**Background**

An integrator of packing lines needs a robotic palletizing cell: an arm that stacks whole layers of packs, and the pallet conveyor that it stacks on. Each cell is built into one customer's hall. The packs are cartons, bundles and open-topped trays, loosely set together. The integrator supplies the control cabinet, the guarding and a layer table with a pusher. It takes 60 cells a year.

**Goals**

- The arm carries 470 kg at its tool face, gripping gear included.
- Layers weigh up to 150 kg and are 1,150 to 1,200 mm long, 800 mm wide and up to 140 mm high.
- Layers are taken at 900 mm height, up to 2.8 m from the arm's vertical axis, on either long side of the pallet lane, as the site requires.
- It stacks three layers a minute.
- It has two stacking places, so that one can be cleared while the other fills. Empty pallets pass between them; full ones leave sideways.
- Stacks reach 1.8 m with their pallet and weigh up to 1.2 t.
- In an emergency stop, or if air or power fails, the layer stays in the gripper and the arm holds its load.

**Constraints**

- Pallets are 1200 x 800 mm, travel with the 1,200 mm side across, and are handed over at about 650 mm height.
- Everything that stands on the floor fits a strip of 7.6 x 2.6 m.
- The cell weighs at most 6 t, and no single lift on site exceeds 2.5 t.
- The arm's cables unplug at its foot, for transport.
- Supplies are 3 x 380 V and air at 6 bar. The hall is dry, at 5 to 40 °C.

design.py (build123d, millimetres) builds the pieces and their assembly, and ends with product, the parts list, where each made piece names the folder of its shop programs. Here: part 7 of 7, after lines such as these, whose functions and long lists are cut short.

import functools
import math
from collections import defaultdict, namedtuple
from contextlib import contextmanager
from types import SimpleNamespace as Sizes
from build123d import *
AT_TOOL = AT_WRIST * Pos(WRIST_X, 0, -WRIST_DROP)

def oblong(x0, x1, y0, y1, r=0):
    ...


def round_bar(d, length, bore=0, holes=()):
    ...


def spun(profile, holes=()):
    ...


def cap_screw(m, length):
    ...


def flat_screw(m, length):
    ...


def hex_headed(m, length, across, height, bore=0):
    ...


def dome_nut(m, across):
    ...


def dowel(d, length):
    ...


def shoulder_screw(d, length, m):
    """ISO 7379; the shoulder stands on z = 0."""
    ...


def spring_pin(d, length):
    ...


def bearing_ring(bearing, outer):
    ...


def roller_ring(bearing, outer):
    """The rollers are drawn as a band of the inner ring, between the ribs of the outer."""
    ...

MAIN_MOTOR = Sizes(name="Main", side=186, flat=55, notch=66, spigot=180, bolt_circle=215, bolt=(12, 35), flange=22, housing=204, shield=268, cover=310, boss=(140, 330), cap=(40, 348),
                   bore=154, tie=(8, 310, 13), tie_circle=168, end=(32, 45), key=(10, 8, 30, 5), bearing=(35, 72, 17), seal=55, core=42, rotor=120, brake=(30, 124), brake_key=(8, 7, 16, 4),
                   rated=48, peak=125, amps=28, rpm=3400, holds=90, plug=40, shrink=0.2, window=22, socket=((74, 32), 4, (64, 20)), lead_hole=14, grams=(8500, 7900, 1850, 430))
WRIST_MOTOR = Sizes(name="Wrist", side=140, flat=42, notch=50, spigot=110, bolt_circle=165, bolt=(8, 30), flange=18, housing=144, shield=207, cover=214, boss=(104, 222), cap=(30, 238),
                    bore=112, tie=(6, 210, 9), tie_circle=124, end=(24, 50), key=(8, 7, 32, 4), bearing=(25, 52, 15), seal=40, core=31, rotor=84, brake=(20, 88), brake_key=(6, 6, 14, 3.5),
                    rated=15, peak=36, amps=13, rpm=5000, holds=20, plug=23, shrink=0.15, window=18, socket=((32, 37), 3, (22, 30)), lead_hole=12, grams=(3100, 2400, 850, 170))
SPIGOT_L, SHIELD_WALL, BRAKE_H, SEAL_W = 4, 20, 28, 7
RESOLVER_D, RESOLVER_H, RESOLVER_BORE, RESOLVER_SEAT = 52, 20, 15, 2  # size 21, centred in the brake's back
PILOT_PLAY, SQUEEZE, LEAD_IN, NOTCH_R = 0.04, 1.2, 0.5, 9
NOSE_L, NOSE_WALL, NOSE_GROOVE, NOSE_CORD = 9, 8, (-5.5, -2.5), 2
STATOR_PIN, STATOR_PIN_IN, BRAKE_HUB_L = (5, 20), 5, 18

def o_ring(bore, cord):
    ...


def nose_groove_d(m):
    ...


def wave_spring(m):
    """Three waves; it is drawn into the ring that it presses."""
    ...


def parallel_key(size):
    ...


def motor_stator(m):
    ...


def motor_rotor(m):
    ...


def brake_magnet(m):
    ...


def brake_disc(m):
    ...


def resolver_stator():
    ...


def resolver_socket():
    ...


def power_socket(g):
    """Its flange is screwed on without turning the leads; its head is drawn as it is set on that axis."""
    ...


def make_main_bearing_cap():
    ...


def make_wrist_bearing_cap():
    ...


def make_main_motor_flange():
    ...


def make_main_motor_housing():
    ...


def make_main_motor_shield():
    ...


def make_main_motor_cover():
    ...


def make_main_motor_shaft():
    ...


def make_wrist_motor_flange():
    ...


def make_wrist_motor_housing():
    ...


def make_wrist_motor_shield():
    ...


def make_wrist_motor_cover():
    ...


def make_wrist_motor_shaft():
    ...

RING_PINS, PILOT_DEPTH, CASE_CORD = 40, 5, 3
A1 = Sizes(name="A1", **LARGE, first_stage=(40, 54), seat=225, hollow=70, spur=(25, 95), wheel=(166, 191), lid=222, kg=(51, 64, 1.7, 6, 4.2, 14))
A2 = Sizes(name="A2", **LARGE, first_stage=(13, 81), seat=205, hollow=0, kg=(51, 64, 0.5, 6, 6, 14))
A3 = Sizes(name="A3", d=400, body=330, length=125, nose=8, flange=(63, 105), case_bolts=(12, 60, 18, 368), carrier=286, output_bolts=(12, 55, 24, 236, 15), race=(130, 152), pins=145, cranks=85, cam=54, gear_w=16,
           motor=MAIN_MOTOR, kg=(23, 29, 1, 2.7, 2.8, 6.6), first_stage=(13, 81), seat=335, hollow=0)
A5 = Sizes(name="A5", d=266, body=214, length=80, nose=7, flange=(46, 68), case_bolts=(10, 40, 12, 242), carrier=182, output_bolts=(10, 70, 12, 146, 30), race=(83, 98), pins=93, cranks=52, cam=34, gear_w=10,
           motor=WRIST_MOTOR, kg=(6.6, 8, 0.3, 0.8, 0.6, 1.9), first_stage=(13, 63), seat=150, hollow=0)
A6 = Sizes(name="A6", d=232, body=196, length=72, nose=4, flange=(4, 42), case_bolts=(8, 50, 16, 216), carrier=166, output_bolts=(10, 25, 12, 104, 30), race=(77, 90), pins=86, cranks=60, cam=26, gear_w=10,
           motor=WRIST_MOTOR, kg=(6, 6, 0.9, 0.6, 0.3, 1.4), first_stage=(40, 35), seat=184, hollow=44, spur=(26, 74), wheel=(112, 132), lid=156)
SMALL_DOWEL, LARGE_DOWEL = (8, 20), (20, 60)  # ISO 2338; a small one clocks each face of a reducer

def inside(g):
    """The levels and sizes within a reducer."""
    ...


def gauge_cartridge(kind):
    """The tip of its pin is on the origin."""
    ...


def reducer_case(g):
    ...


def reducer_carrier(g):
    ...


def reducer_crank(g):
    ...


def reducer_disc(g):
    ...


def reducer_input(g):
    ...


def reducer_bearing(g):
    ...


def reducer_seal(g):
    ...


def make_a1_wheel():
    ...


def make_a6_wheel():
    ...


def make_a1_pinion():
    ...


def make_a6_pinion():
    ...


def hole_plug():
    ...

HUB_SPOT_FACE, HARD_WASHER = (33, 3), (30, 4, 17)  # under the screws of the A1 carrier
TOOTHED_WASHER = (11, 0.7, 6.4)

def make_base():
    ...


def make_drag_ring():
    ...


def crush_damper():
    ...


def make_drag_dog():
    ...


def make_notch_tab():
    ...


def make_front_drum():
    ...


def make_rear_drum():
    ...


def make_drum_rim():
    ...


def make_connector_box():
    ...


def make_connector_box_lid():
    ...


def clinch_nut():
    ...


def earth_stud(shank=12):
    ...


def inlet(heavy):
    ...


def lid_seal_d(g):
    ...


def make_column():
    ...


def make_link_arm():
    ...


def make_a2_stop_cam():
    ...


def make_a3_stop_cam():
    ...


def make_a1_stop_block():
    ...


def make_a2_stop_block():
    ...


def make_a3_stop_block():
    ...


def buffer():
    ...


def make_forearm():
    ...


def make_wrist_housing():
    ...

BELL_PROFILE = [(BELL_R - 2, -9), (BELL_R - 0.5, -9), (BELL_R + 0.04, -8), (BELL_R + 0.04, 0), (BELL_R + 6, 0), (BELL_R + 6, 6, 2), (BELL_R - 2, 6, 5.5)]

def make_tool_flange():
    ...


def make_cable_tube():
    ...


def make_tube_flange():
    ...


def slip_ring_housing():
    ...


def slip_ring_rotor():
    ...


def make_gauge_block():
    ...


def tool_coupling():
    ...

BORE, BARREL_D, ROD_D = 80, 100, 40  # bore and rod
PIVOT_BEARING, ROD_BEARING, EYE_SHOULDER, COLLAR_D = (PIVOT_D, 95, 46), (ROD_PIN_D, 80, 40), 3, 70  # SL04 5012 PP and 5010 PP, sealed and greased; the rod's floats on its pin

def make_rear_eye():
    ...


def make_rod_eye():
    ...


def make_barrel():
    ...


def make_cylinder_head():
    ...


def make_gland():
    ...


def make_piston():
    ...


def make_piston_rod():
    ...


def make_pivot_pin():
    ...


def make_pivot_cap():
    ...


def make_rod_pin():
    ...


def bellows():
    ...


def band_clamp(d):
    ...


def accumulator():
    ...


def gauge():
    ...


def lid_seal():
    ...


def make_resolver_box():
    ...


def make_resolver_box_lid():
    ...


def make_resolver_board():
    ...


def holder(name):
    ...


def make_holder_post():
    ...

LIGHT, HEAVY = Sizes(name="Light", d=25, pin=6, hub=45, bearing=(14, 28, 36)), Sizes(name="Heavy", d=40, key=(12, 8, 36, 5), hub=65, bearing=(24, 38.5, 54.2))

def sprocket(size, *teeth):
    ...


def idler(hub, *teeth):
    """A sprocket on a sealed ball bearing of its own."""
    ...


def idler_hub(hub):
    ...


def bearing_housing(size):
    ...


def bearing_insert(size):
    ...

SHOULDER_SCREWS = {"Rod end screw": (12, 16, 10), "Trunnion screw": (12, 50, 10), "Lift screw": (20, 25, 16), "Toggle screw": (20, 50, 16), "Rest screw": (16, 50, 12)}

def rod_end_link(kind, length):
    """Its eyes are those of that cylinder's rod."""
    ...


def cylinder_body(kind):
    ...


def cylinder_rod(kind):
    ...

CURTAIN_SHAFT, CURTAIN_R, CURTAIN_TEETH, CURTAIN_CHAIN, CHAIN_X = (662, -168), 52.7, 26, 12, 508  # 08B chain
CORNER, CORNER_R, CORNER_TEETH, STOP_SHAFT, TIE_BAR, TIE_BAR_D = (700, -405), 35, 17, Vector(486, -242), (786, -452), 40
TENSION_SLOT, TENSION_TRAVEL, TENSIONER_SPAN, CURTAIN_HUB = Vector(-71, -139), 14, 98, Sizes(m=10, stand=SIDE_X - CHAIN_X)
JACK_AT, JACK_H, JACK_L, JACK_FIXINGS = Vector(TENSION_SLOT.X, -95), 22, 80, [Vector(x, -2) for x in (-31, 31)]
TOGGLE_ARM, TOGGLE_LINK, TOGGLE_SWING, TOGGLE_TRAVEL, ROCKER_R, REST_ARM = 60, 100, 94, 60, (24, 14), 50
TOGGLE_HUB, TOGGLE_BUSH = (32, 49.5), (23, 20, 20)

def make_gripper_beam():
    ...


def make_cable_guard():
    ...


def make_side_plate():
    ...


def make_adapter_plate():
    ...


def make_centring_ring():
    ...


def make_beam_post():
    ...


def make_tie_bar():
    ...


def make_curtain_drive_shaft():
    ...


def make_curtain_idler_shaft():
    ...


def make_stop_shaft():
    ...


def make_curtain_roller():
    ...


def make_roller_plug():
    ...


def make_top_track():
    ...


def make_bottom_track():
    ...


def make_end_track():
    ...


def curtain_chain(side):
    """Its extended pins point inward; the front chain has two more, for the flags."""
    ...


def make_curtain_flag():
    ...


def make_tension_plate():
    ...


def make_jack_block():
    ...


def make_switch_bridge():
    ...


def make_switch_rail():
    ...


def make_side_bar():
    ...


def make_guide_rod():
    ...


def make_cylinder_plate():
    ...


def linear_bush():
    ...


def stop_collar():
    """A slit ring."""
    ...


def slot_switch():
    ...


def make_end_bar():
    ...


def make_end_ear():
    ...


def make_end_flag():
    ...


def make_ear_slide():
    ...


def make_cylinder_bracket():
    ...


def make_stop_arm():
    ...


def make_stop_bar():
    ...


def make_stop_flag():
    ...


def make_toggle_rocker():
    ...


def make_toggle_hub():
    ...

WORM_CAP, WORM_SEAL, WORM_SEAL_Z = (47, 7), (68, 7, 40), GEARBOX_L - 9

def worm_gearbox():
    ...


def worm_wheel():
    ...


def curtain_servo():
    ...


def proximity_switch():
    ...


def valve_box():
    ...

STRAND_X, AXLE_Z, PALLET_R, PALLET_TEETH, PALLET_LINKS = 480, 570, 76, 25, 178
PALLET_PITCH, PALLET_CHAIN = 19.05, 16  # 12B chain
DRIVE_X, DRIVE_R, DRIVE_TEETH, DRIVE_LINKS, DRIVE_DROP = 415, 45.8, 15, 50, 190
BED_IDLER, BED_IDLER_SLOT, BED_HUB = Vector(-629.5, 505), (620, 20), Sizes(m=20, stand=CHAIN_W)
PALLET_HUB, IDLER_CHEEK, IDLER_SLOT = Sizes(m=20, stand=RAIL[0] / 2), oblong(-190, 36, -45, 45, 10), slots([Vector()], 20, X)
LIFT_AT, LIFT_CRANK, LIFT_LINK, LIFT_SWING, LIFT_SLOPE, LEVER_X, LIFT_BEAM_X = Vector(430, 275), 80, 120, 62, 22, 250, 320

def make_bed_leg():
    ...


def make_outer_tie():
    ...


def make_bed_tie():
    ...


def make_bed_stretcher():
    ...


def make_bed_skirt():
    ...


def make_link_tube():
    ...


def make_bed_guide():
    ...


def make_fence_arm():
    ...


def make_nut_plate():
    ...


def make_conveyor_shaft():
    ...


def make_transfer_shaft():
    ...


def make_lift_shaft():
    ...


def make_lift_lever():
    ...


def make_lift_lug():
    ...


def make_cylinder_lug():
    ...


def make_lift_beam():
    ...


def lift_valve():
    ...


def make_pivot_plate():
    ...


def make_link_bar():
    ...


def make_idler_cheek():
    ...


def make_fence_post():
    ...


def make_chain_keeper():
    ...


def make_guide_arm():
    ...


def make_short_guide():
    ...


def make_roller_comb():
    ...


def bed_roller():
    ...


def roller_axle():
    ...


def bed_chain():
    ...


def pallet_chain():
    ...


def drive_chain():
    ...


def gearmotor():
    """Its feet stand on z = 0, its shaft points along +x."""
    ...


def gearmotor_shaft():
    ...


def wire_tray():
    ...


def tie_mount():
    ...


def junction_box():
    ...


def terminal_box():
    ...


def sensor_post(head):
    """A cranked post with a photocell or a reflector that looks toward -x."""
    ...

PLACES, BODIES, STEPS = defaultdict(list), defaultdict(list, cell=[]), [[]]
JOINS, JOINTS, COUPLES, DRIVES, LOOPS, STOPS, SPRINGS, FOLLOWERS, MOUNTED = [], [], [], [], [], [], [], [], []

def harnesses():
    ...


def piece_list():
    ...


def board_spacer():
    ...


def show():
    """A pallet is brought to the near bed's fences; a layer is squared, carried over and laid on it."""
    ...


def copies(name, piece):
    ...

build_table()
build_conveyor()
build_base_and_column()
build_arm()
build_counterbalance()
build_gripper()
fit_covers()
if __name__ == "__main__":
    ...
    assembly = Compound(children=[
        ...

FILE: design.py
        *copies("Conveyor shaft", make_conveyor_shaft()),  # Conveyor shaft
        *copies("Shaft key", parallel_key(HEAVY.key)),  # Shaft key
        *copies("Drive sprocket", sprocket(HEAVY, DRIVE_R, DRIVE_TEETH, PALLET_CHAIN)),  # Drive sprocket
        *copies("Set screw", spun(oblong(0, 4, -10, 0))),  # Set screw
        *copies("Pallet sprocket", sprocket(HEAVY, PALLET_R, PALLET_TEETH, PALLET_CHAIN)),  # Pallet sprocket
        *copies("Nut plate", make_nut_plate()),  # Nut plate
        *copies("Oval bearing housing", bearing_housing(HEAVY)),  # Oval bearing housing
        *copies("Oval bearing insert", bearing_insert(HEAVY)),  # Oval bearing insert
        *copies("Gearmotor", gearmotor()),  # Gearmotor
        *copies("Gearmotor shaft", gearmotor_shaft()),  # Gearmotor shaft
        *copies("Nut M10", hex_headed(10, 0, 16, 11.4, 10)),  # Nut M10
        *copies("Drive chain", drive_chain()),  # Drive chain
        *copies("Pallet chain", pallet_chain()),  # Pallet chain
        *copies("Bed tie", make_bed_tie()),  # Bed tie
        *copies("Bed leg", make_bed_leg()),  # Bed leg
        *copies("Bed stretcher", make_bed_stretcher()),  # Bed stretcher
        *copies("Bed skirt", make_bed_skirt()),  # Bed skirt
        *copies("Link tube", make_link_tube()),  # Link tube
        *copies("Outer tie", make_outer_tie()),  # Outer tie
        *copies("Cylinder lug", make_cylinder_lug()),  # Cylinder lug
        *copies("Roller comb", make_roller_comb()),  # Roller comb
        *copies("Lift beam", make_lift_beam()),  # Lift beam
        *copies("Pivot plate", make_pivot_plate()),  # Pivot plate
        *copies("Link bar", make_link_bar()),  # Link bar
        *copies("Tie mount", tie_mount()),  # Tie mount
        *copies("Lift shaft", make_lift_shaft()),  # Lift shaft
        *copies("Lift lever", make_lift_lever()),  # Lift lever
        *copies("Lift link", rod_end_link("Lift", LIFT_LINK)),  # Lift link
        *copies("Lift screw", shoulder_screw(*SHOULDER_SCREWS["Lift screw"])),  # Lift screw
        *copies("Lift cylinder", cylinder_body("Lift")),  # Lift cylinder
        *copies("Lift cylinder rod", cylinder_rod("Lift")),  # Lift cylinder rod
        *copies("Lift valve", lift_valve()),  # Lift valve
        *copies("Idler cheek", make_idler_cheek()),  # Idler cheek
        *copies("Lift lug", make_lift_lug()),  # Lift lug
        *copies("Guide arm", make_guide_arm()),  # Guide arm
        *copies("Short guide", make_short_guide()),  # Short guide
        *copies("Transfer shaft", make_transfer_shaft()),  # Transfer shaft
        *copies("Pallet idler hub", idler_hub(PALLET_HUB)),  # Pallet idler hub
        *copies("Pallet idler", idler(PALLET_HUB, PALLET_R, PALLET_TEETH, PALLET_CHAIN)),  # Pallet idler
        *copies("Nut M12", hex_headed(12, 0, 18, 10.8, 12)),  # Nut M12

        *copies("Roller axle", roller_axle()),  # Roller axle
        *copies("Bed roller", bed_roller()),  # Bed roller
        *copies("Bed chain", bed_chain()),  # Bed chain
        *copies("Bed idler hub", idler_hub(BED_HUB)),  # Bed idler hub
        *copies("Bed idler", idler(BED_HUB, DRIVE_R, DRIVE_TEETH, PALLET_CHAIN)),  # Bed idler
        *copies("Bed guide", make_bed_guide()),  # Bed guide
        *copies("Fence arm", make_fence_arm()),  # Fence arm
        *copies("Fence post", make_fence_post()),  # Fence post
        *copies("Chain keeper", make_chain_keeper()),  # Chain keeper
        *copies("Pallet sensor", proximity_switch()),  # Pallet sensor
        *copies("Wire tray", wire_tray()),  # Wire tray
        *copies("Junction box", junction_box()),  # Junction box
        *copies("Terminal box", terminal_box()),  # Terminal box
        *copies("Reflector", sensor_post((14, 60, 80))),  # Reflector
        *copies("Photocell", sensor_post((44, 20, 50))),  # Photocell
        *copies("Base", make_base()),  # Base
        *copies("Conduit holder", holder("Conduit holder")),  # Conduit holder
        *copies("Drag ring", make_drag_ring()),  # Drag ring
        *copies("Drag dog", make_drag_dog()),  # Drag dog
        *copies("Crush damper", crush_damper()),  # Crush damper
        *copies("Hardened washer", round_bar(*HARD_WASHER)),  # Hardened washer
        *copies("Toothed washer", round_bar(*TOOTHED_WASHER)),  # Toothed washer
        *copies("Weld stud", earth_stud(shank=0)),  # Weld stud
        *copies("Rear drum", make_rear_drum()),  # Rear drum
        *copies("Notch tab", make_notch_tab()),  # Notch tab
        *copies("Connector box", make_connector_box()),  # Connector box
        *copies("Clinch nut", clinch_nut()),  # Clinch nut
        *copies("Connector box lid", make_connector_box_lid()),  # Connector box lid
        *copies("Power inlet", inlet(heavy=True)),  # Power inlet
        *copies("Round inlet", inlet(heavy=False)),  # Round inlet
        *copies("Column", make_column()),  # Column
        *copies("Hole plug", hole_plug()),  # Hole plug
        *copies("Short gauge cartridge", gauge_cartridge("Short")),  # Short gauge cartridge
        *copies("A1 pin ring", reducer_case(A1)),  # A1 pin ring
        *copies("A1 carrier", reducer_carrier(A1)),  # A1 carrier
        *copies("A1 output seal", reducer_seal(A1)),  # A1 output seal
        *copies("A1 main bearing", reducer_bearing(A1)),  # A1 main bearing
        *copies("A1 crankshaft", reducer_crank(A1)),  # A1 crankshaft
        *copies("A1 cycloid disc", reducer_disc(A1)),  # A1 cycloid disc
        *copies("A1 case seal", o_ring(A1.body, CASE_CORD)),  # A1 case seal
        *copies("Small dowel", dowel(*SMALL_DOWEL)),  # Small dowel
        *copies("A1 stop block", make_a1_stop_block()),  # A1 stop block
        *copies("Buffer", buffer()),  # Buffer
        *copies("Stop dowel", dowel(*LARGE_DOWEL)),  # Stop dowel
        *copies("Oil plug", hex_headed(10, 10, 16, 7)),  # Oil plug
        *copies("A1 input gear", reducer_input(A1)),  # A1 input gear
        *copies("A1 wheel", make_a1_wheel()),  # A1 wheel
        *copies("A1 sleeve seal", round_bar(lid_seal_d(A1), SEAL_W, inside(A1).sleeve)),  # A1 sleeve seal
        *copies("Base washer", round_bar(44, 4, 25)),  # Base washer
        *copies("Base bolt", hex_headed(24, 80, 36, 15)),  # Base bolt
        *copies("Main motor flange", make_main_motor_flange()),  # Main motor flange
        *copies("Main motor shaft", make_main_motor_shaft()),  # Main motor shaft
        *copies("Main rotor", motor_rotor(MAIN_MOTOR)),  # Main rotor
        *copies("Main bearing inner", bearing_ring(MAIN_MOTOR.bearing, outer=False)),  # Main bearing inner
        *copies("Main bearing outer", bearing_ring(MAIN_MOTOR.bearing, outer=True)),  # Main bearing outer
        *copies("Main shaft seal", round_bar(MAIN_MOTOR.seal, SEAL_W, MAIN_MOTOR.bearing[0])),  # Main shaft seal
        *copies("Main motor housing", make_main_motor_housing()),  # Main motor housing
        *copies("Main stator", motor_stator(MAIN_MOTOR)),  # Main stator
        *copies("Stator pin", spring_pin(*STATOR_PIN)),  # Stator pin
        *copies("Main motor shield", make_main_motor_shield()),  # Main motor shield
        *copies("Main bearing cap", make_main_bearing_cap()),  # Main bearing cap
        *copies("Main wave spring", wave_spring(MAIN_MOTOR)),  # Main wave spring
        *copies("Main brake key", parallel_key(MAIN_MOTOR.brake_key)),  # Main brake key
        *copies("Main brake disc", brake_disc(MAIN_MOTOR)),  # Main brake disc
        *copies("Main brake magnet", brake_magnet(MAIN_MOTOR)),  # Main brake magnet
        *copies("A1 brake disc", brake_disc(MAIN_MOTOR)),  # A1 brake disc
        *copies("A1 brake magnet", brake_magnet(MAIN_MOTOR)),  # A1 brake magnet
        *copies("Resolver rotor", round_bar(30, RESOLVER_H, RESOLVER_BORE)),  # Resolver rotor
        *copies("Resolver washer", round_bar(18, 1.6, 6.4)),  # Resolver washer
        *copies("Resolver stator", resolver_stator()),  # Resolver stator
        *copies("A1 power socket", power_socket(A1)),  # A1 power socket
        *copies("A2 power socket", power_socket(A2)),  # A2 power socket
        *copies("A3 power socket", power_socket(A3)),  # A3 power socket
        *copies("A5 power socket", power_socket(A5)),  # A5 power socket
        *copies("A6 power socket", power_socket(A6)),  # A6 power socket
        *copies("Resolver socket", resolver_socket()),  # Resolver socket
        *copies("Main motor cover", make_main_motor_cover()),  # Main motor cover
        *copies("Main tie rod", spun(oblong(0, MAIN_MOTOR.tie[0] / 2, -MAIN_MOTOR.tie[1], 0))),  # Main tie rod
        *copies("Main dome nut", dome_nut(8, 13)),  # Main dome nut
        *copies("Main key", parallel_key(MAIN_MOTOR.key)),  # Main key
        *copies("Main flange seal", o_ring(nose_groove_d(MAIN_MOTOR), NOSE_CORD)),  # Main flange seal
        *copies("A1 pinion", make_a1_pinion()),  # A1 pinion
        *copies("Rear holder", holder("Rear holder")),  # Rear holder
        *copies("Column holder", holder("Column holder")),  # Column holder
        *copies("Resolver box", make_resolver_box()),  # Resolver box
        *copies("Board spacer", board_spacer()),  # Board spacer
        *copies("Resolver board", make_resolver_board()),  # Resolver board
        *copies("Cable gland", hex_headed(12, 8, 15, 18, 5.4)),  # Cable gland
        *copies("Sealing washer", round_bar(12, 1.6, 6.4)),  # Sealing washer
        *copies("A2 pin ring", reducer_case(A2)),  # A2 pin ring
        *copies("A2 carrier", reducer_carrier(A2)),  # A2 carrier
        *copies("A2 output seal", reducer_seal(A2)),  # A2 output seal
        *copies("A2 main bearing", reducer_bearing(A2)),  # A2 main bearing
        *copies("A2 crankshaft", reducer_crank(A2)),  # A2 crankshaft
        *copies("A2 cycloid disc", reducer_disc(A2)),  # A2 cycloid disc
        *copies("A2 case seal", o_ring(A2.body, CASE_CORD)),  # A2 case seal
        *copies("A2 stop block", make_a2_stop_block()),  # A2 stop block
        *copies("A2 input gear", reducer_input(A2)),  # A2 input gear
        *copies("Link arm", make_link_arm()),  # Link arm
        *copies("A2 stop cam", make_a2_stop_cam()),  # A2 stop cam
        *copies("Cam dowel", dowel(*LARGE_DOWEL)),  # Cam dowel
        *copies("A3 stop cam", make_a3_stop_cam()),  # A3 stop cam
        *copies("Forearm", make_forearm()),  # Forearm
        *copies("A3 pin ring", reducer_case(A3)),  # A3 pin ring
        *copies("A3 carrier", reducer_carrier(A3)),  # A3 carrier
        *copies("A3 output seal", reducer_seal(A3)),  # A3 output seal
        *copies("A3 main bearing", reducer_bearing(A3)),  # A3 main bearing
        *copies("A3 crankshaft", reducer_crank(A3)),  # A3 crankshaft
        *copies("A3 cycloid disc", reducer_disc(A3)),  # A3 cycloid disc
        *copies("A3 case seal", o_ring(A3.body, CASE_CORD)),  # A3 case seal
        *copies("A3 stop block", make_a3_stop_block()),  # A3 stop block
        *copies("A3 input gear", reducer_input(A3)),  # A3 input gear
        *copies("Holder post", make_holder_post()),  # Holder post
        *copies("Elbow holder", holder("Elbow holder")),  # Elbow holder
        *copies("Twin holder", holder("Twin holder")),  # Twin holder
        *copies("Shoulder holder", holder("Shoulder holder")),  # Shoulder holder
        *copies("Outlet holder", holder("Outlet holder")),  # Outlet holder
        *copies("Wrist housing", make_wrist_housing()),  # Wrist housing
        *copies("A5 pin ring", reducer_case(A5)),  # A5 pin ring
        *copies("A5 carrier", reducer_carrier(A5)),  # A5 carrier
        *copies("A5 output seal", reducer_seal(A5)),  # A5 output seal
        *copies("A5 main bearing", reducer_bearing(A5)),  # A5 main bearing
        *copies("A5 crankshaft", reducer_crank(A5)),  # A5 crankshaft
        *copies("A5 cycloid disc", reducer_disc(A5)),  # A5 cycloid disc
        *copies("A5 case seal", o_ring(A5.body, CASE_CORD)),  # A5 case seal
        *copies("A6 pin ring", reducer_case(A6)),  # A6 pin ring
        *copies("A6 carrier", reducer_carrier(A6)),  # A6 carrier
        *copies("A6 output seal", reducer_seal(A6)),  # A6 output seal
        *copies("A6 main bearing", reducer_bearing(A6)),  # A6 main bearing
        *copies("A6 crankshaft", reducer_crank(A6)),  # A6 crankshaft
        *copies("A6 cycloid disc", reducer_disc(A6)),  # A6 cycloid disc
        *copies("A6 case seal", o_ring(A6.body, CASE_CORD)),  # A6 case seal
        *copies("A6 input gear", reducer_input(A6)),  # A6 input gear
        *copies("A6 wheel", make_a6_wheel()),  # A6 wheel
        *copies("A6 sleeve seal", round_bar(lid_seal_d(A6), SEAL_W, inside(A6).sleeve)),  # A6 sleeve seal
        *copies("Wrist motor flange", make_wrist_motor_flange()),  # Wrist motor flange
        *copies("Wrist motor shaft", make_wrist_motor_shaft()),  # Wrist motor shaft
        *copies("Wrist rotor", motor_rotor(WRIST_MOTOR)),  # Wrist rotor
        *copies("Wrist bearing inner", bearing_ring(WRIST_MOTOR.bearing, outer=False)),  # Wrist bearing inner
        *copies("Wrist bearing outer", bearing_ring(WRIST_MOTOR.bearing, outer=True)),  # Wrist bearing outer
        *copies("Wrist shaft seal", round_bar(WRIST_MOTOR.seal, SEAL_W, WRIST_MOTOR.bearing[0])),  # Wrist shaft seal
        *copies("Wrist motor housing", make_wrist_motor_housing()),  # Wrist motor housing
        *copies("Wrist stator", motor_stator(WRIST_MOTOR)),  # Wrist stator
        *copies("Wrist motor shield", make_wrist_motor_shield()),  # Wrist motor shield
        *copies("Wrist bearing cap", make_wrist_bearing_cap()),  # Wrist bearing cap
        *copies("Wrist wave spring", wave_spring(WRIST_MOTOR)),  # Wrist wave spring
        *copies("Wrist brake key", parallel_key(WRIST_MOTOR.brake_key)),  # Wrist brake key
        *copies("Wrist brake disc", brake_disc(WRIST_MOTOR)),  # Wrist brake disc
        *copies("Wrist brake magnet", brake_magnet(WRIST_MOTOR)),  # Wrist brake magnet
        *copies("Wrist motor cover", make_wrist_motor_cover()),  # Wrist motor cover
        *copies("Wrist tie rod", spun(oblong(0, WRIST_MOTOR.tie[0] / 2, -WRIST_MOTOR.tie[1], 0))),  # Wrist tie rod
        *copies("Wrist dome nut", dome_nut(6, 10)),  # Wrist dome nut
        *copies("Wrist key", parallel_key(WRIST_MOTOR.key)),  # Wrist key
        *copies("Wrist flange seal", o_ring(nose_groove_d(WRIST_MOTOR), NOSE_CORD)),  # Wrist flange seal
        *copies("A5 input gear", reducer_input(A5)),  # A5 input gear
        *copies("A6 pinion", make_a6_pinion()),  # A6 pinion
        *copies("Tool flange", make_tool_flange()),  # Tool flange
        *copies("Bell mouth", spun(BELL_PROFILE)),  # Bell mouth
        *copies("Cable tube", make_cable_tube()),  # Cable tube
        *copies("Tube flange", make_tube_flange()),  # Tube flange
        *copies("Slip ring housing", slip_ring_housing()),  # Slip ring housing
        *copies("Slip ring rotor", slip_ring_rotor()),  # Slip ring rotor
        *copies("Gauge block", make_gauge_block()),  # Gauge block
        *copies("Wrist holder", holder("Wrist holder")),  # Wrist holder
        *copies("Tool coupling", tool_coupling()),  # Tool coupling
        *copies("Long gauge cartridge", gauge_cartridge("Long")),  # Long gauge cartridge
        *copies("Pivot pin", make_pivot_pin()),  # Pivot pin
        *copies("Pivot washer", round_bar(72, 6, 22)),  # Pivot washer
        *copies("Rear eye", make_rear_eye()),  # Rear eye
        *copies("Barrel", make_barrel()),  # Barrel
        *copies("Cylinder head", make_cylinder_head()),  # Cylinder head
        *copies("Pivot bearing outer", roller_ring(PIVOT_BEARING, outer=True)),  # Pivot bearing outer
        *copies("Pivot bearing inner", roller_ring(PIVOT_BEARING, outer=False)),  # Pivot bearing inner
        *copies("Piston rod", make_piston_rod()),  # Piston rod
        *copies("Rod stud", spun(oblong(0, 10, -50, 0))),  # Rod stud
        *copies("Piston", make_piston()),  # Piston
        *copies("Piston seal", round_bar(BORE + SQUEEZE, 10, BORE - 10)),  # Piston seal
        *copies("Gland", make_gland()),  # Gland
        *copies("Rod seal", round_bar(ROD_D + 10, 10, ROD_D - SQUEEZE)),  # Rod seal
        *copies("Gland seal", o_ring(79, 3)),  # Gland seal
        *copies("Bellows", bellows()),  # Bellows
        *copies("Band clamp", band_clamp(79.6)),  # Band clamp
        *copies("Rod eye", make_rod_eye()),  # Rod eye
        *copies("Rod bearing outer", roller_ring(ROD_BEARING, outer=True)),  # Rod bearing outer
        *copies("Rod bearing inner", roller_ring(ROD_BEARING, outer=False)),  # Rod bearing inner
        *copies("Accumulator", accumulator()),  # Accumulator
        *copies("Bleed plug", hex_headed(16, 16, 22, 10)),  # Bleed plug
        *copies("Filling valve", hex_headed(16, 16, 24, 26)),  # Filling valve
        *copies("Pressure gauge", gauge()),  # Pressure gauge
        *copies("Rod pin", make_rod_pin()),  # Rod pin
        *copies("Pivot cap", make_pivot_cap()),  # Pivot cap
        *copies("Dowel", dowel(12, 30)),  # Dowel
        *copies("Adapter plate", make_adapter_plate()),  # Adapter plate
        *copies("Centring ring", make_centring_ring()),  # Centring ring
        *copies("Cable holder", holder("Cable holder")),  # Cable holder
        *copies("Gripper beam", make_gripper_beam()),  # Gripper beam
        *copies("Side plate", make_side_plate()),  # Side plate
        *copies("Bottom track", make_bottom_track()),  # Bottom track
        *copies("Top track", make_top_track()),  # Top track
        *copies("End track", make_end_track()),  # End track
        *copies("Tension plate", make_tension_plate()),  # Tension plate
        *copies("Jack block", make_jack_block()),  # Jack block
        *copies("Jack screw", hex_headed(8, JACK_L, 13, 5.3)),  # Jack screw
        *copies("Nut M8", hex_headed(8, 0, 13, 6.8, 8)),  # Nut M8
        *copies("Large idler hub", idler_hub(CURTAIN_HUB)),  # Large idler hub
        *copies("Large idler", idler(CURTAIN_HUB, CURTAIN_R, CURTAIN_TEETH, CURTAIN_CHAIN)),  # Large idler
        *copies("Idler washer", round_bar(30, 2.5, 10.5)),  # Idler washer
        *copies("Small idler hub", idler_hub(CURTAIN_HUB)),  # Small idler hub
        *copies("Small idler", idler(CURTAIN_HUB, CORNER_R, CORNER_TEETH, CURTAIN_CHAIN)),  # Small idler
        *copies("Cylinder plate", make_cylinder_plate()),  # Cylinder plate
        *copies("Side cylinder", cylinder_body("Side")),  # Side cylinder
        *copies("Side cylinder rod", cylinder_rod("Side")),  # Side cylinder rod
        *copies("Linear bush", linear_bush()),  # Linear bush
        *copies("Side bar", make_side_bar()),  # Side bar
        *copies("Guide rod", make_guide_rod()),  # Guide rod
        *copies("Stop collar", stop_collar()),  # Stop collar
        *copies("Cylinder switch", slot_switch()),  # Cylinder switch
        *copies("Ear slide", make_ear_slide()),  # Ear slide
        *copies("Beam post", make_beam_post()),  # Beam post
        *copies("Tie bar", make_tie_bar()),  # Tie bar
        *copies("End bar", make_end_bar()),  # End bar
        *copies("End ear", make_end_ear()),  # End ear
        *copies("Curtain drive shaft", make_curtain_drive_shaft()),  # Curtain drive shaft
        *copies("Curtain sprocket", sprocket(LIGHT, CURTAIN_R, CURTAIN_TEETH, CURTAIN_CHAIN)),  # Curtain sprocket
        *copies("Light spring pin", spring_pin(LIGHT.pin, LIGHT.hub)),  # Light spring pin
        *copies("Curtain idler shaft", make_curtain_idler_shaft()),  # Curtain idler shaft
        *copies("Curtain chain", curtain_chain(-1)),  # Curtain chain
        *copies("Curtain roller", make_curtain_roller()),  # Curtain roller
        *copies("Roller plug", make_roller_plug()),  # Roller plug
        *copies("Flag chain", curtain_chain(1)),  # Flag chain
        *copies("Curtain flag", make_curtain_flag()),  # Curtain flag
        *copies("Stop cylinder", cylinder_body("Stop")),  # Stop cylinder
        *copies("Stop cylinder rod", cylinder_rod("Stop")),  # Stop cylinder rod
        *copies("Trunnion screw", shoulder_screw(*SHOULDER_SCREWS["Trunnion screw"])),  # Trunnion screw
        *copies("Toggle hub", make_toggle_hub()),  # Toggle hub
        *copies("Toggle rocker", make_toggle_rocker()),  # Toggle rocker
        *copies("Toggle bush", round_bar(*TOGGLE_BUSH)),  # Toggle bush
        *copies("Toggle link", rod_end_link("Stop", TOGGLE_LINK)),  # Toggle link
        *copies("Toggle screw", shoulder_screw(*SHOULDER_SCREWS["Toggle screw"])),  # Toggle screw
        *copies("Rest screw", shoulder_screw(*SHOULDER_SCREWS["Rest screw"])),  # Rest screw
        *copies("Stop bar", make_stop_bar()),  # Stop bar
        *copies("Stop arm", make_stop_arm()),  # Stop arm
        *copies("Stop shaft", make_stop_shaft()),  # Stop shaft
        *copies("Stop flag", make_stop_flag()),  # Stop flag
        *copies("Rod end screw", shoulder_screw(*SHOULDER_SCREWS["Rod end screw"])),  # Rod end screw
        *copies("Round bearing housing", bearing_housing(LIGHT)),  # Round bearing housing
        *copies("Round bearing insert", bearing_insert(LIGHT)),  # Round bearing insert
        *copies("Cylinder bracket", make_cylinder_bracket()),  # Cylinder bracket
        *copies("End cylinder", cylinder_body("End")),  # End cylinder
        *copies("End cylinder rod", cylinder_rod("End")),  # End cylinder rod
        *copies("Proximity switch", proximity_switch()),  # Proximity switch
        *copies("Switch nut", hex_headed(12, 0, 17, 4, 12)),  # Switch nut
        *copies("Coil holder", holder("Coil holder")),  # Coil holder
        *copies("Small coil holder", holder("Small coil holder")),  # Small coil holder
        *copies("Curtain servo", curtain_servo()),  # Curtain servo
        *copies("Worm wheel", worm_wheel()),  # Worm wheel
        *copies("Worm gearbox", worm_gearbox()),  # Worm gearbox
        *copies("Worm end cap", round_bar(*WORM_CAP)),  # Worm end cap
        *copies("Worm wheel seal", round_bar(*WORM_SEAL)),  # Worm wheel seal
        *copies("Valve box", valve_box()),  # Valve box
        *copies("Switch bridge", make_switch_bridge()),  # Switch bridge
        *copies("Switch rail", make_switch_rail()),  # Switch rail
        *copies("End flag", make_end_flag()),  # End flag
        *copies("Lid seal", lid_seal()),  # Lid seal
        *copies("Resolver box lid", make_resolver_box_lid()),  # Resolver box lid
        *copies("Front drum", make_front_drum()),  # Front drum
        *copies("Drum rim", make_drum_rim()),  # Drum rim
        *copies("Cable guard", make_cable_guard()),  # Cable guard
        *copies("Flat screw M6x25", flat_screw(6, 25)),  # Flat screw M6x25
        *copies("Screw M12x35", cap_screw(12, 35)),  # Screw M12x35
        *copies("Screw M10x40", cap_screw(10, 40)),  # Screw M10x40
        *copies("Screw M12x25", cap_screw(12, 25)),  # Screw M12x25
        *copies("Screw M20x40", cap_screw(20, 40)),  # Screw M20x40
        *copies("Screw M12x50", cap_screw(12, 50)),  # Screw M12x50
        *copies("Screw M10x25", cap_screw(10, 25)),  # Screw M10x25
        *copies("Screw M10x20", cap_screw(10, 20)),  # Screw M10x20
        *copies("Screw M6x20", cap_screw(6, 20)),  # Screw M6x20
        *copies("Screw M6x16", cap_screw(6, 16)),  # Screw M6x16
        *copies("Screw M4x10", cap_screw(4, 10)),  # Screw M4x10
        *copies("Flat screw M16x60", flat_screw(16, 60)),  # Flat screw M16x60
        *copies("Screw M6x35", cap_screw(6, 35)),  # Screw M6x35
        *copies("Screw M16x75", cap_screw(16, 75)),  # Screw M16x75
        *copies("Screw M16x65", cap_screw(16, 65)),  # Screw M16x65
        *copies("Screw M5x40", cap_screw(5, 40)),  # Screw M5x40
        *copies("Screw M3x6", cap_screw(3, 6)),  # Screw M3x6
        *copies("Flat screw M10x70", flat_screw(10, 70)),  # Flat screw M10x70
        *copies("Flat screw M10x60", flat_screw(10, 60)),  # Flat screw M10x60
        *copies("Screw M12x60", cap_screw(12, 60)),  # Screw M12x60
        *copies("Screw M12x140", cap_screw(12, 140)),  # Screw M12x140
        *copies("Screw M12x55", cap_screw(12, 55)),  # Screw M12x55
        *copies("Screw M6x30", cap_screw(6, 30)),  # Screw M6x30
        *copies("Screw M8x50", cap_screw(8, 50)),  # Screw M8x50
        *copies("Screw M8x30", cap_screw(8, 30)),  # Screw M8x30
        *copies("Screw M6x25", cap_screw(6, 25)),  # Screw M6x25
        *copies("Screw M10x70", cap_screw(10, 70)),  # Screw M10x70
        *copies("Screw M20x45", cap_screw(20, 45)),  # Screw M20x45
        *copies("Screw M10x30", cap_screw(10, 30)),  # Screw M10x30
        *copies("Screw M8x20", cap_screw(8, 20)),  # Screw M8x20
        *copies("Screw M8x45", cap_screw(8, 45)),  # Screw M8x45
        *copies("Flat screw M6x30", flat_screw(6, 30)),  # Flat screw M6x30
        *copies("Screw M10x35", cap_screw(10, 35)),  # Screw M10x35
        *copies("Screw M5x20", cap_screw(5, 20)),  # Screw M5x20
        *copies("Flat screw M10x30", flat_screw(10, 30)),  # Flat screw M10x30
        *copies("Screw M8x70", cap_screw(8, 70)),  # Screw M8x70
        *copies("Screw M6x40", cap_screw(6, 40)),  # Screw M6x40
        *copies("Screw M4x12", cap_screw(4, 12)),  # Screw M4x12
        *copies("Flat screw M4x10", flat_screw(4, 10)),  # Flat screw M4x10
        *copies("Flat screw M4x30", flat_screw(4, 30)),  # Flat screw M4x30
        *copies("Screw M3x10", cap_screw(3, 10)),  # Screw M3x10
        *copies("Screw M16x70", cap_screw(16, 70)),  # Screw M16x70
        *copies("Screw M8x25", cap_screw(8, 25)),  # Screw M8x25
        *copies("Screw M6x65", cap_screw(6, 65)),  # Screw M6x65
        *copies("Screw M5x10", cap_screw(5, 10)),  # Screw M5x10
        *copies("Screw M20x35", cap_screw(20, 35)),  # Screw M20x35
        *copies("Flat screw M5x20", flat_screw(5, 20)),  # Flat screw M5x20
    ])
    product = {
        "name": "Layer palletizing cell with a five-axis arm",
        "yearly": 60,
        "pieces": piece_list(),
        "bodies": BODIES,
        "joins": JOINS,  # lip seals, keys, dowels, spring pins and clinch nuts are drawn as they sit, without their oversize; the bellows' "press" is its stretched collar
        "joints": JOINTS,  # the controller holds A5 at minus the sum of A2 and A3, and keeps the gripper off the forearm and the table
        "couples": COUPLES,  # the reducers' first stages are drawn as their pitch circles
        "loops": LOOPS,
        "followers": FOLLOWERS,
        "stops": STOPS,  # A1, A2, A3 and A5 meet their buffers 1 to 2 degrees past their ranges
        "springs": SPRINGS,  # the bellows only folds; the true spring between barrel and rod is the accumulators' gas, 145 to 180 bar or 55 to 68 kN
        "drives": DRIVES,
        "tools": [{"on": "Tool flange-1", "at": AT_TOOL.position, "payload_kg": 470}],  # the drawn gripper and its layer of up to 150 kg are part of these 470 kg
        "harnesses": harnesses(),
        "order": STEPS[0],
        "stands": False,
        "mounted": MOUNTED,  # by the site's floor anchors
        "show": show(),
        "spec": {"grams": 5000000},
    }
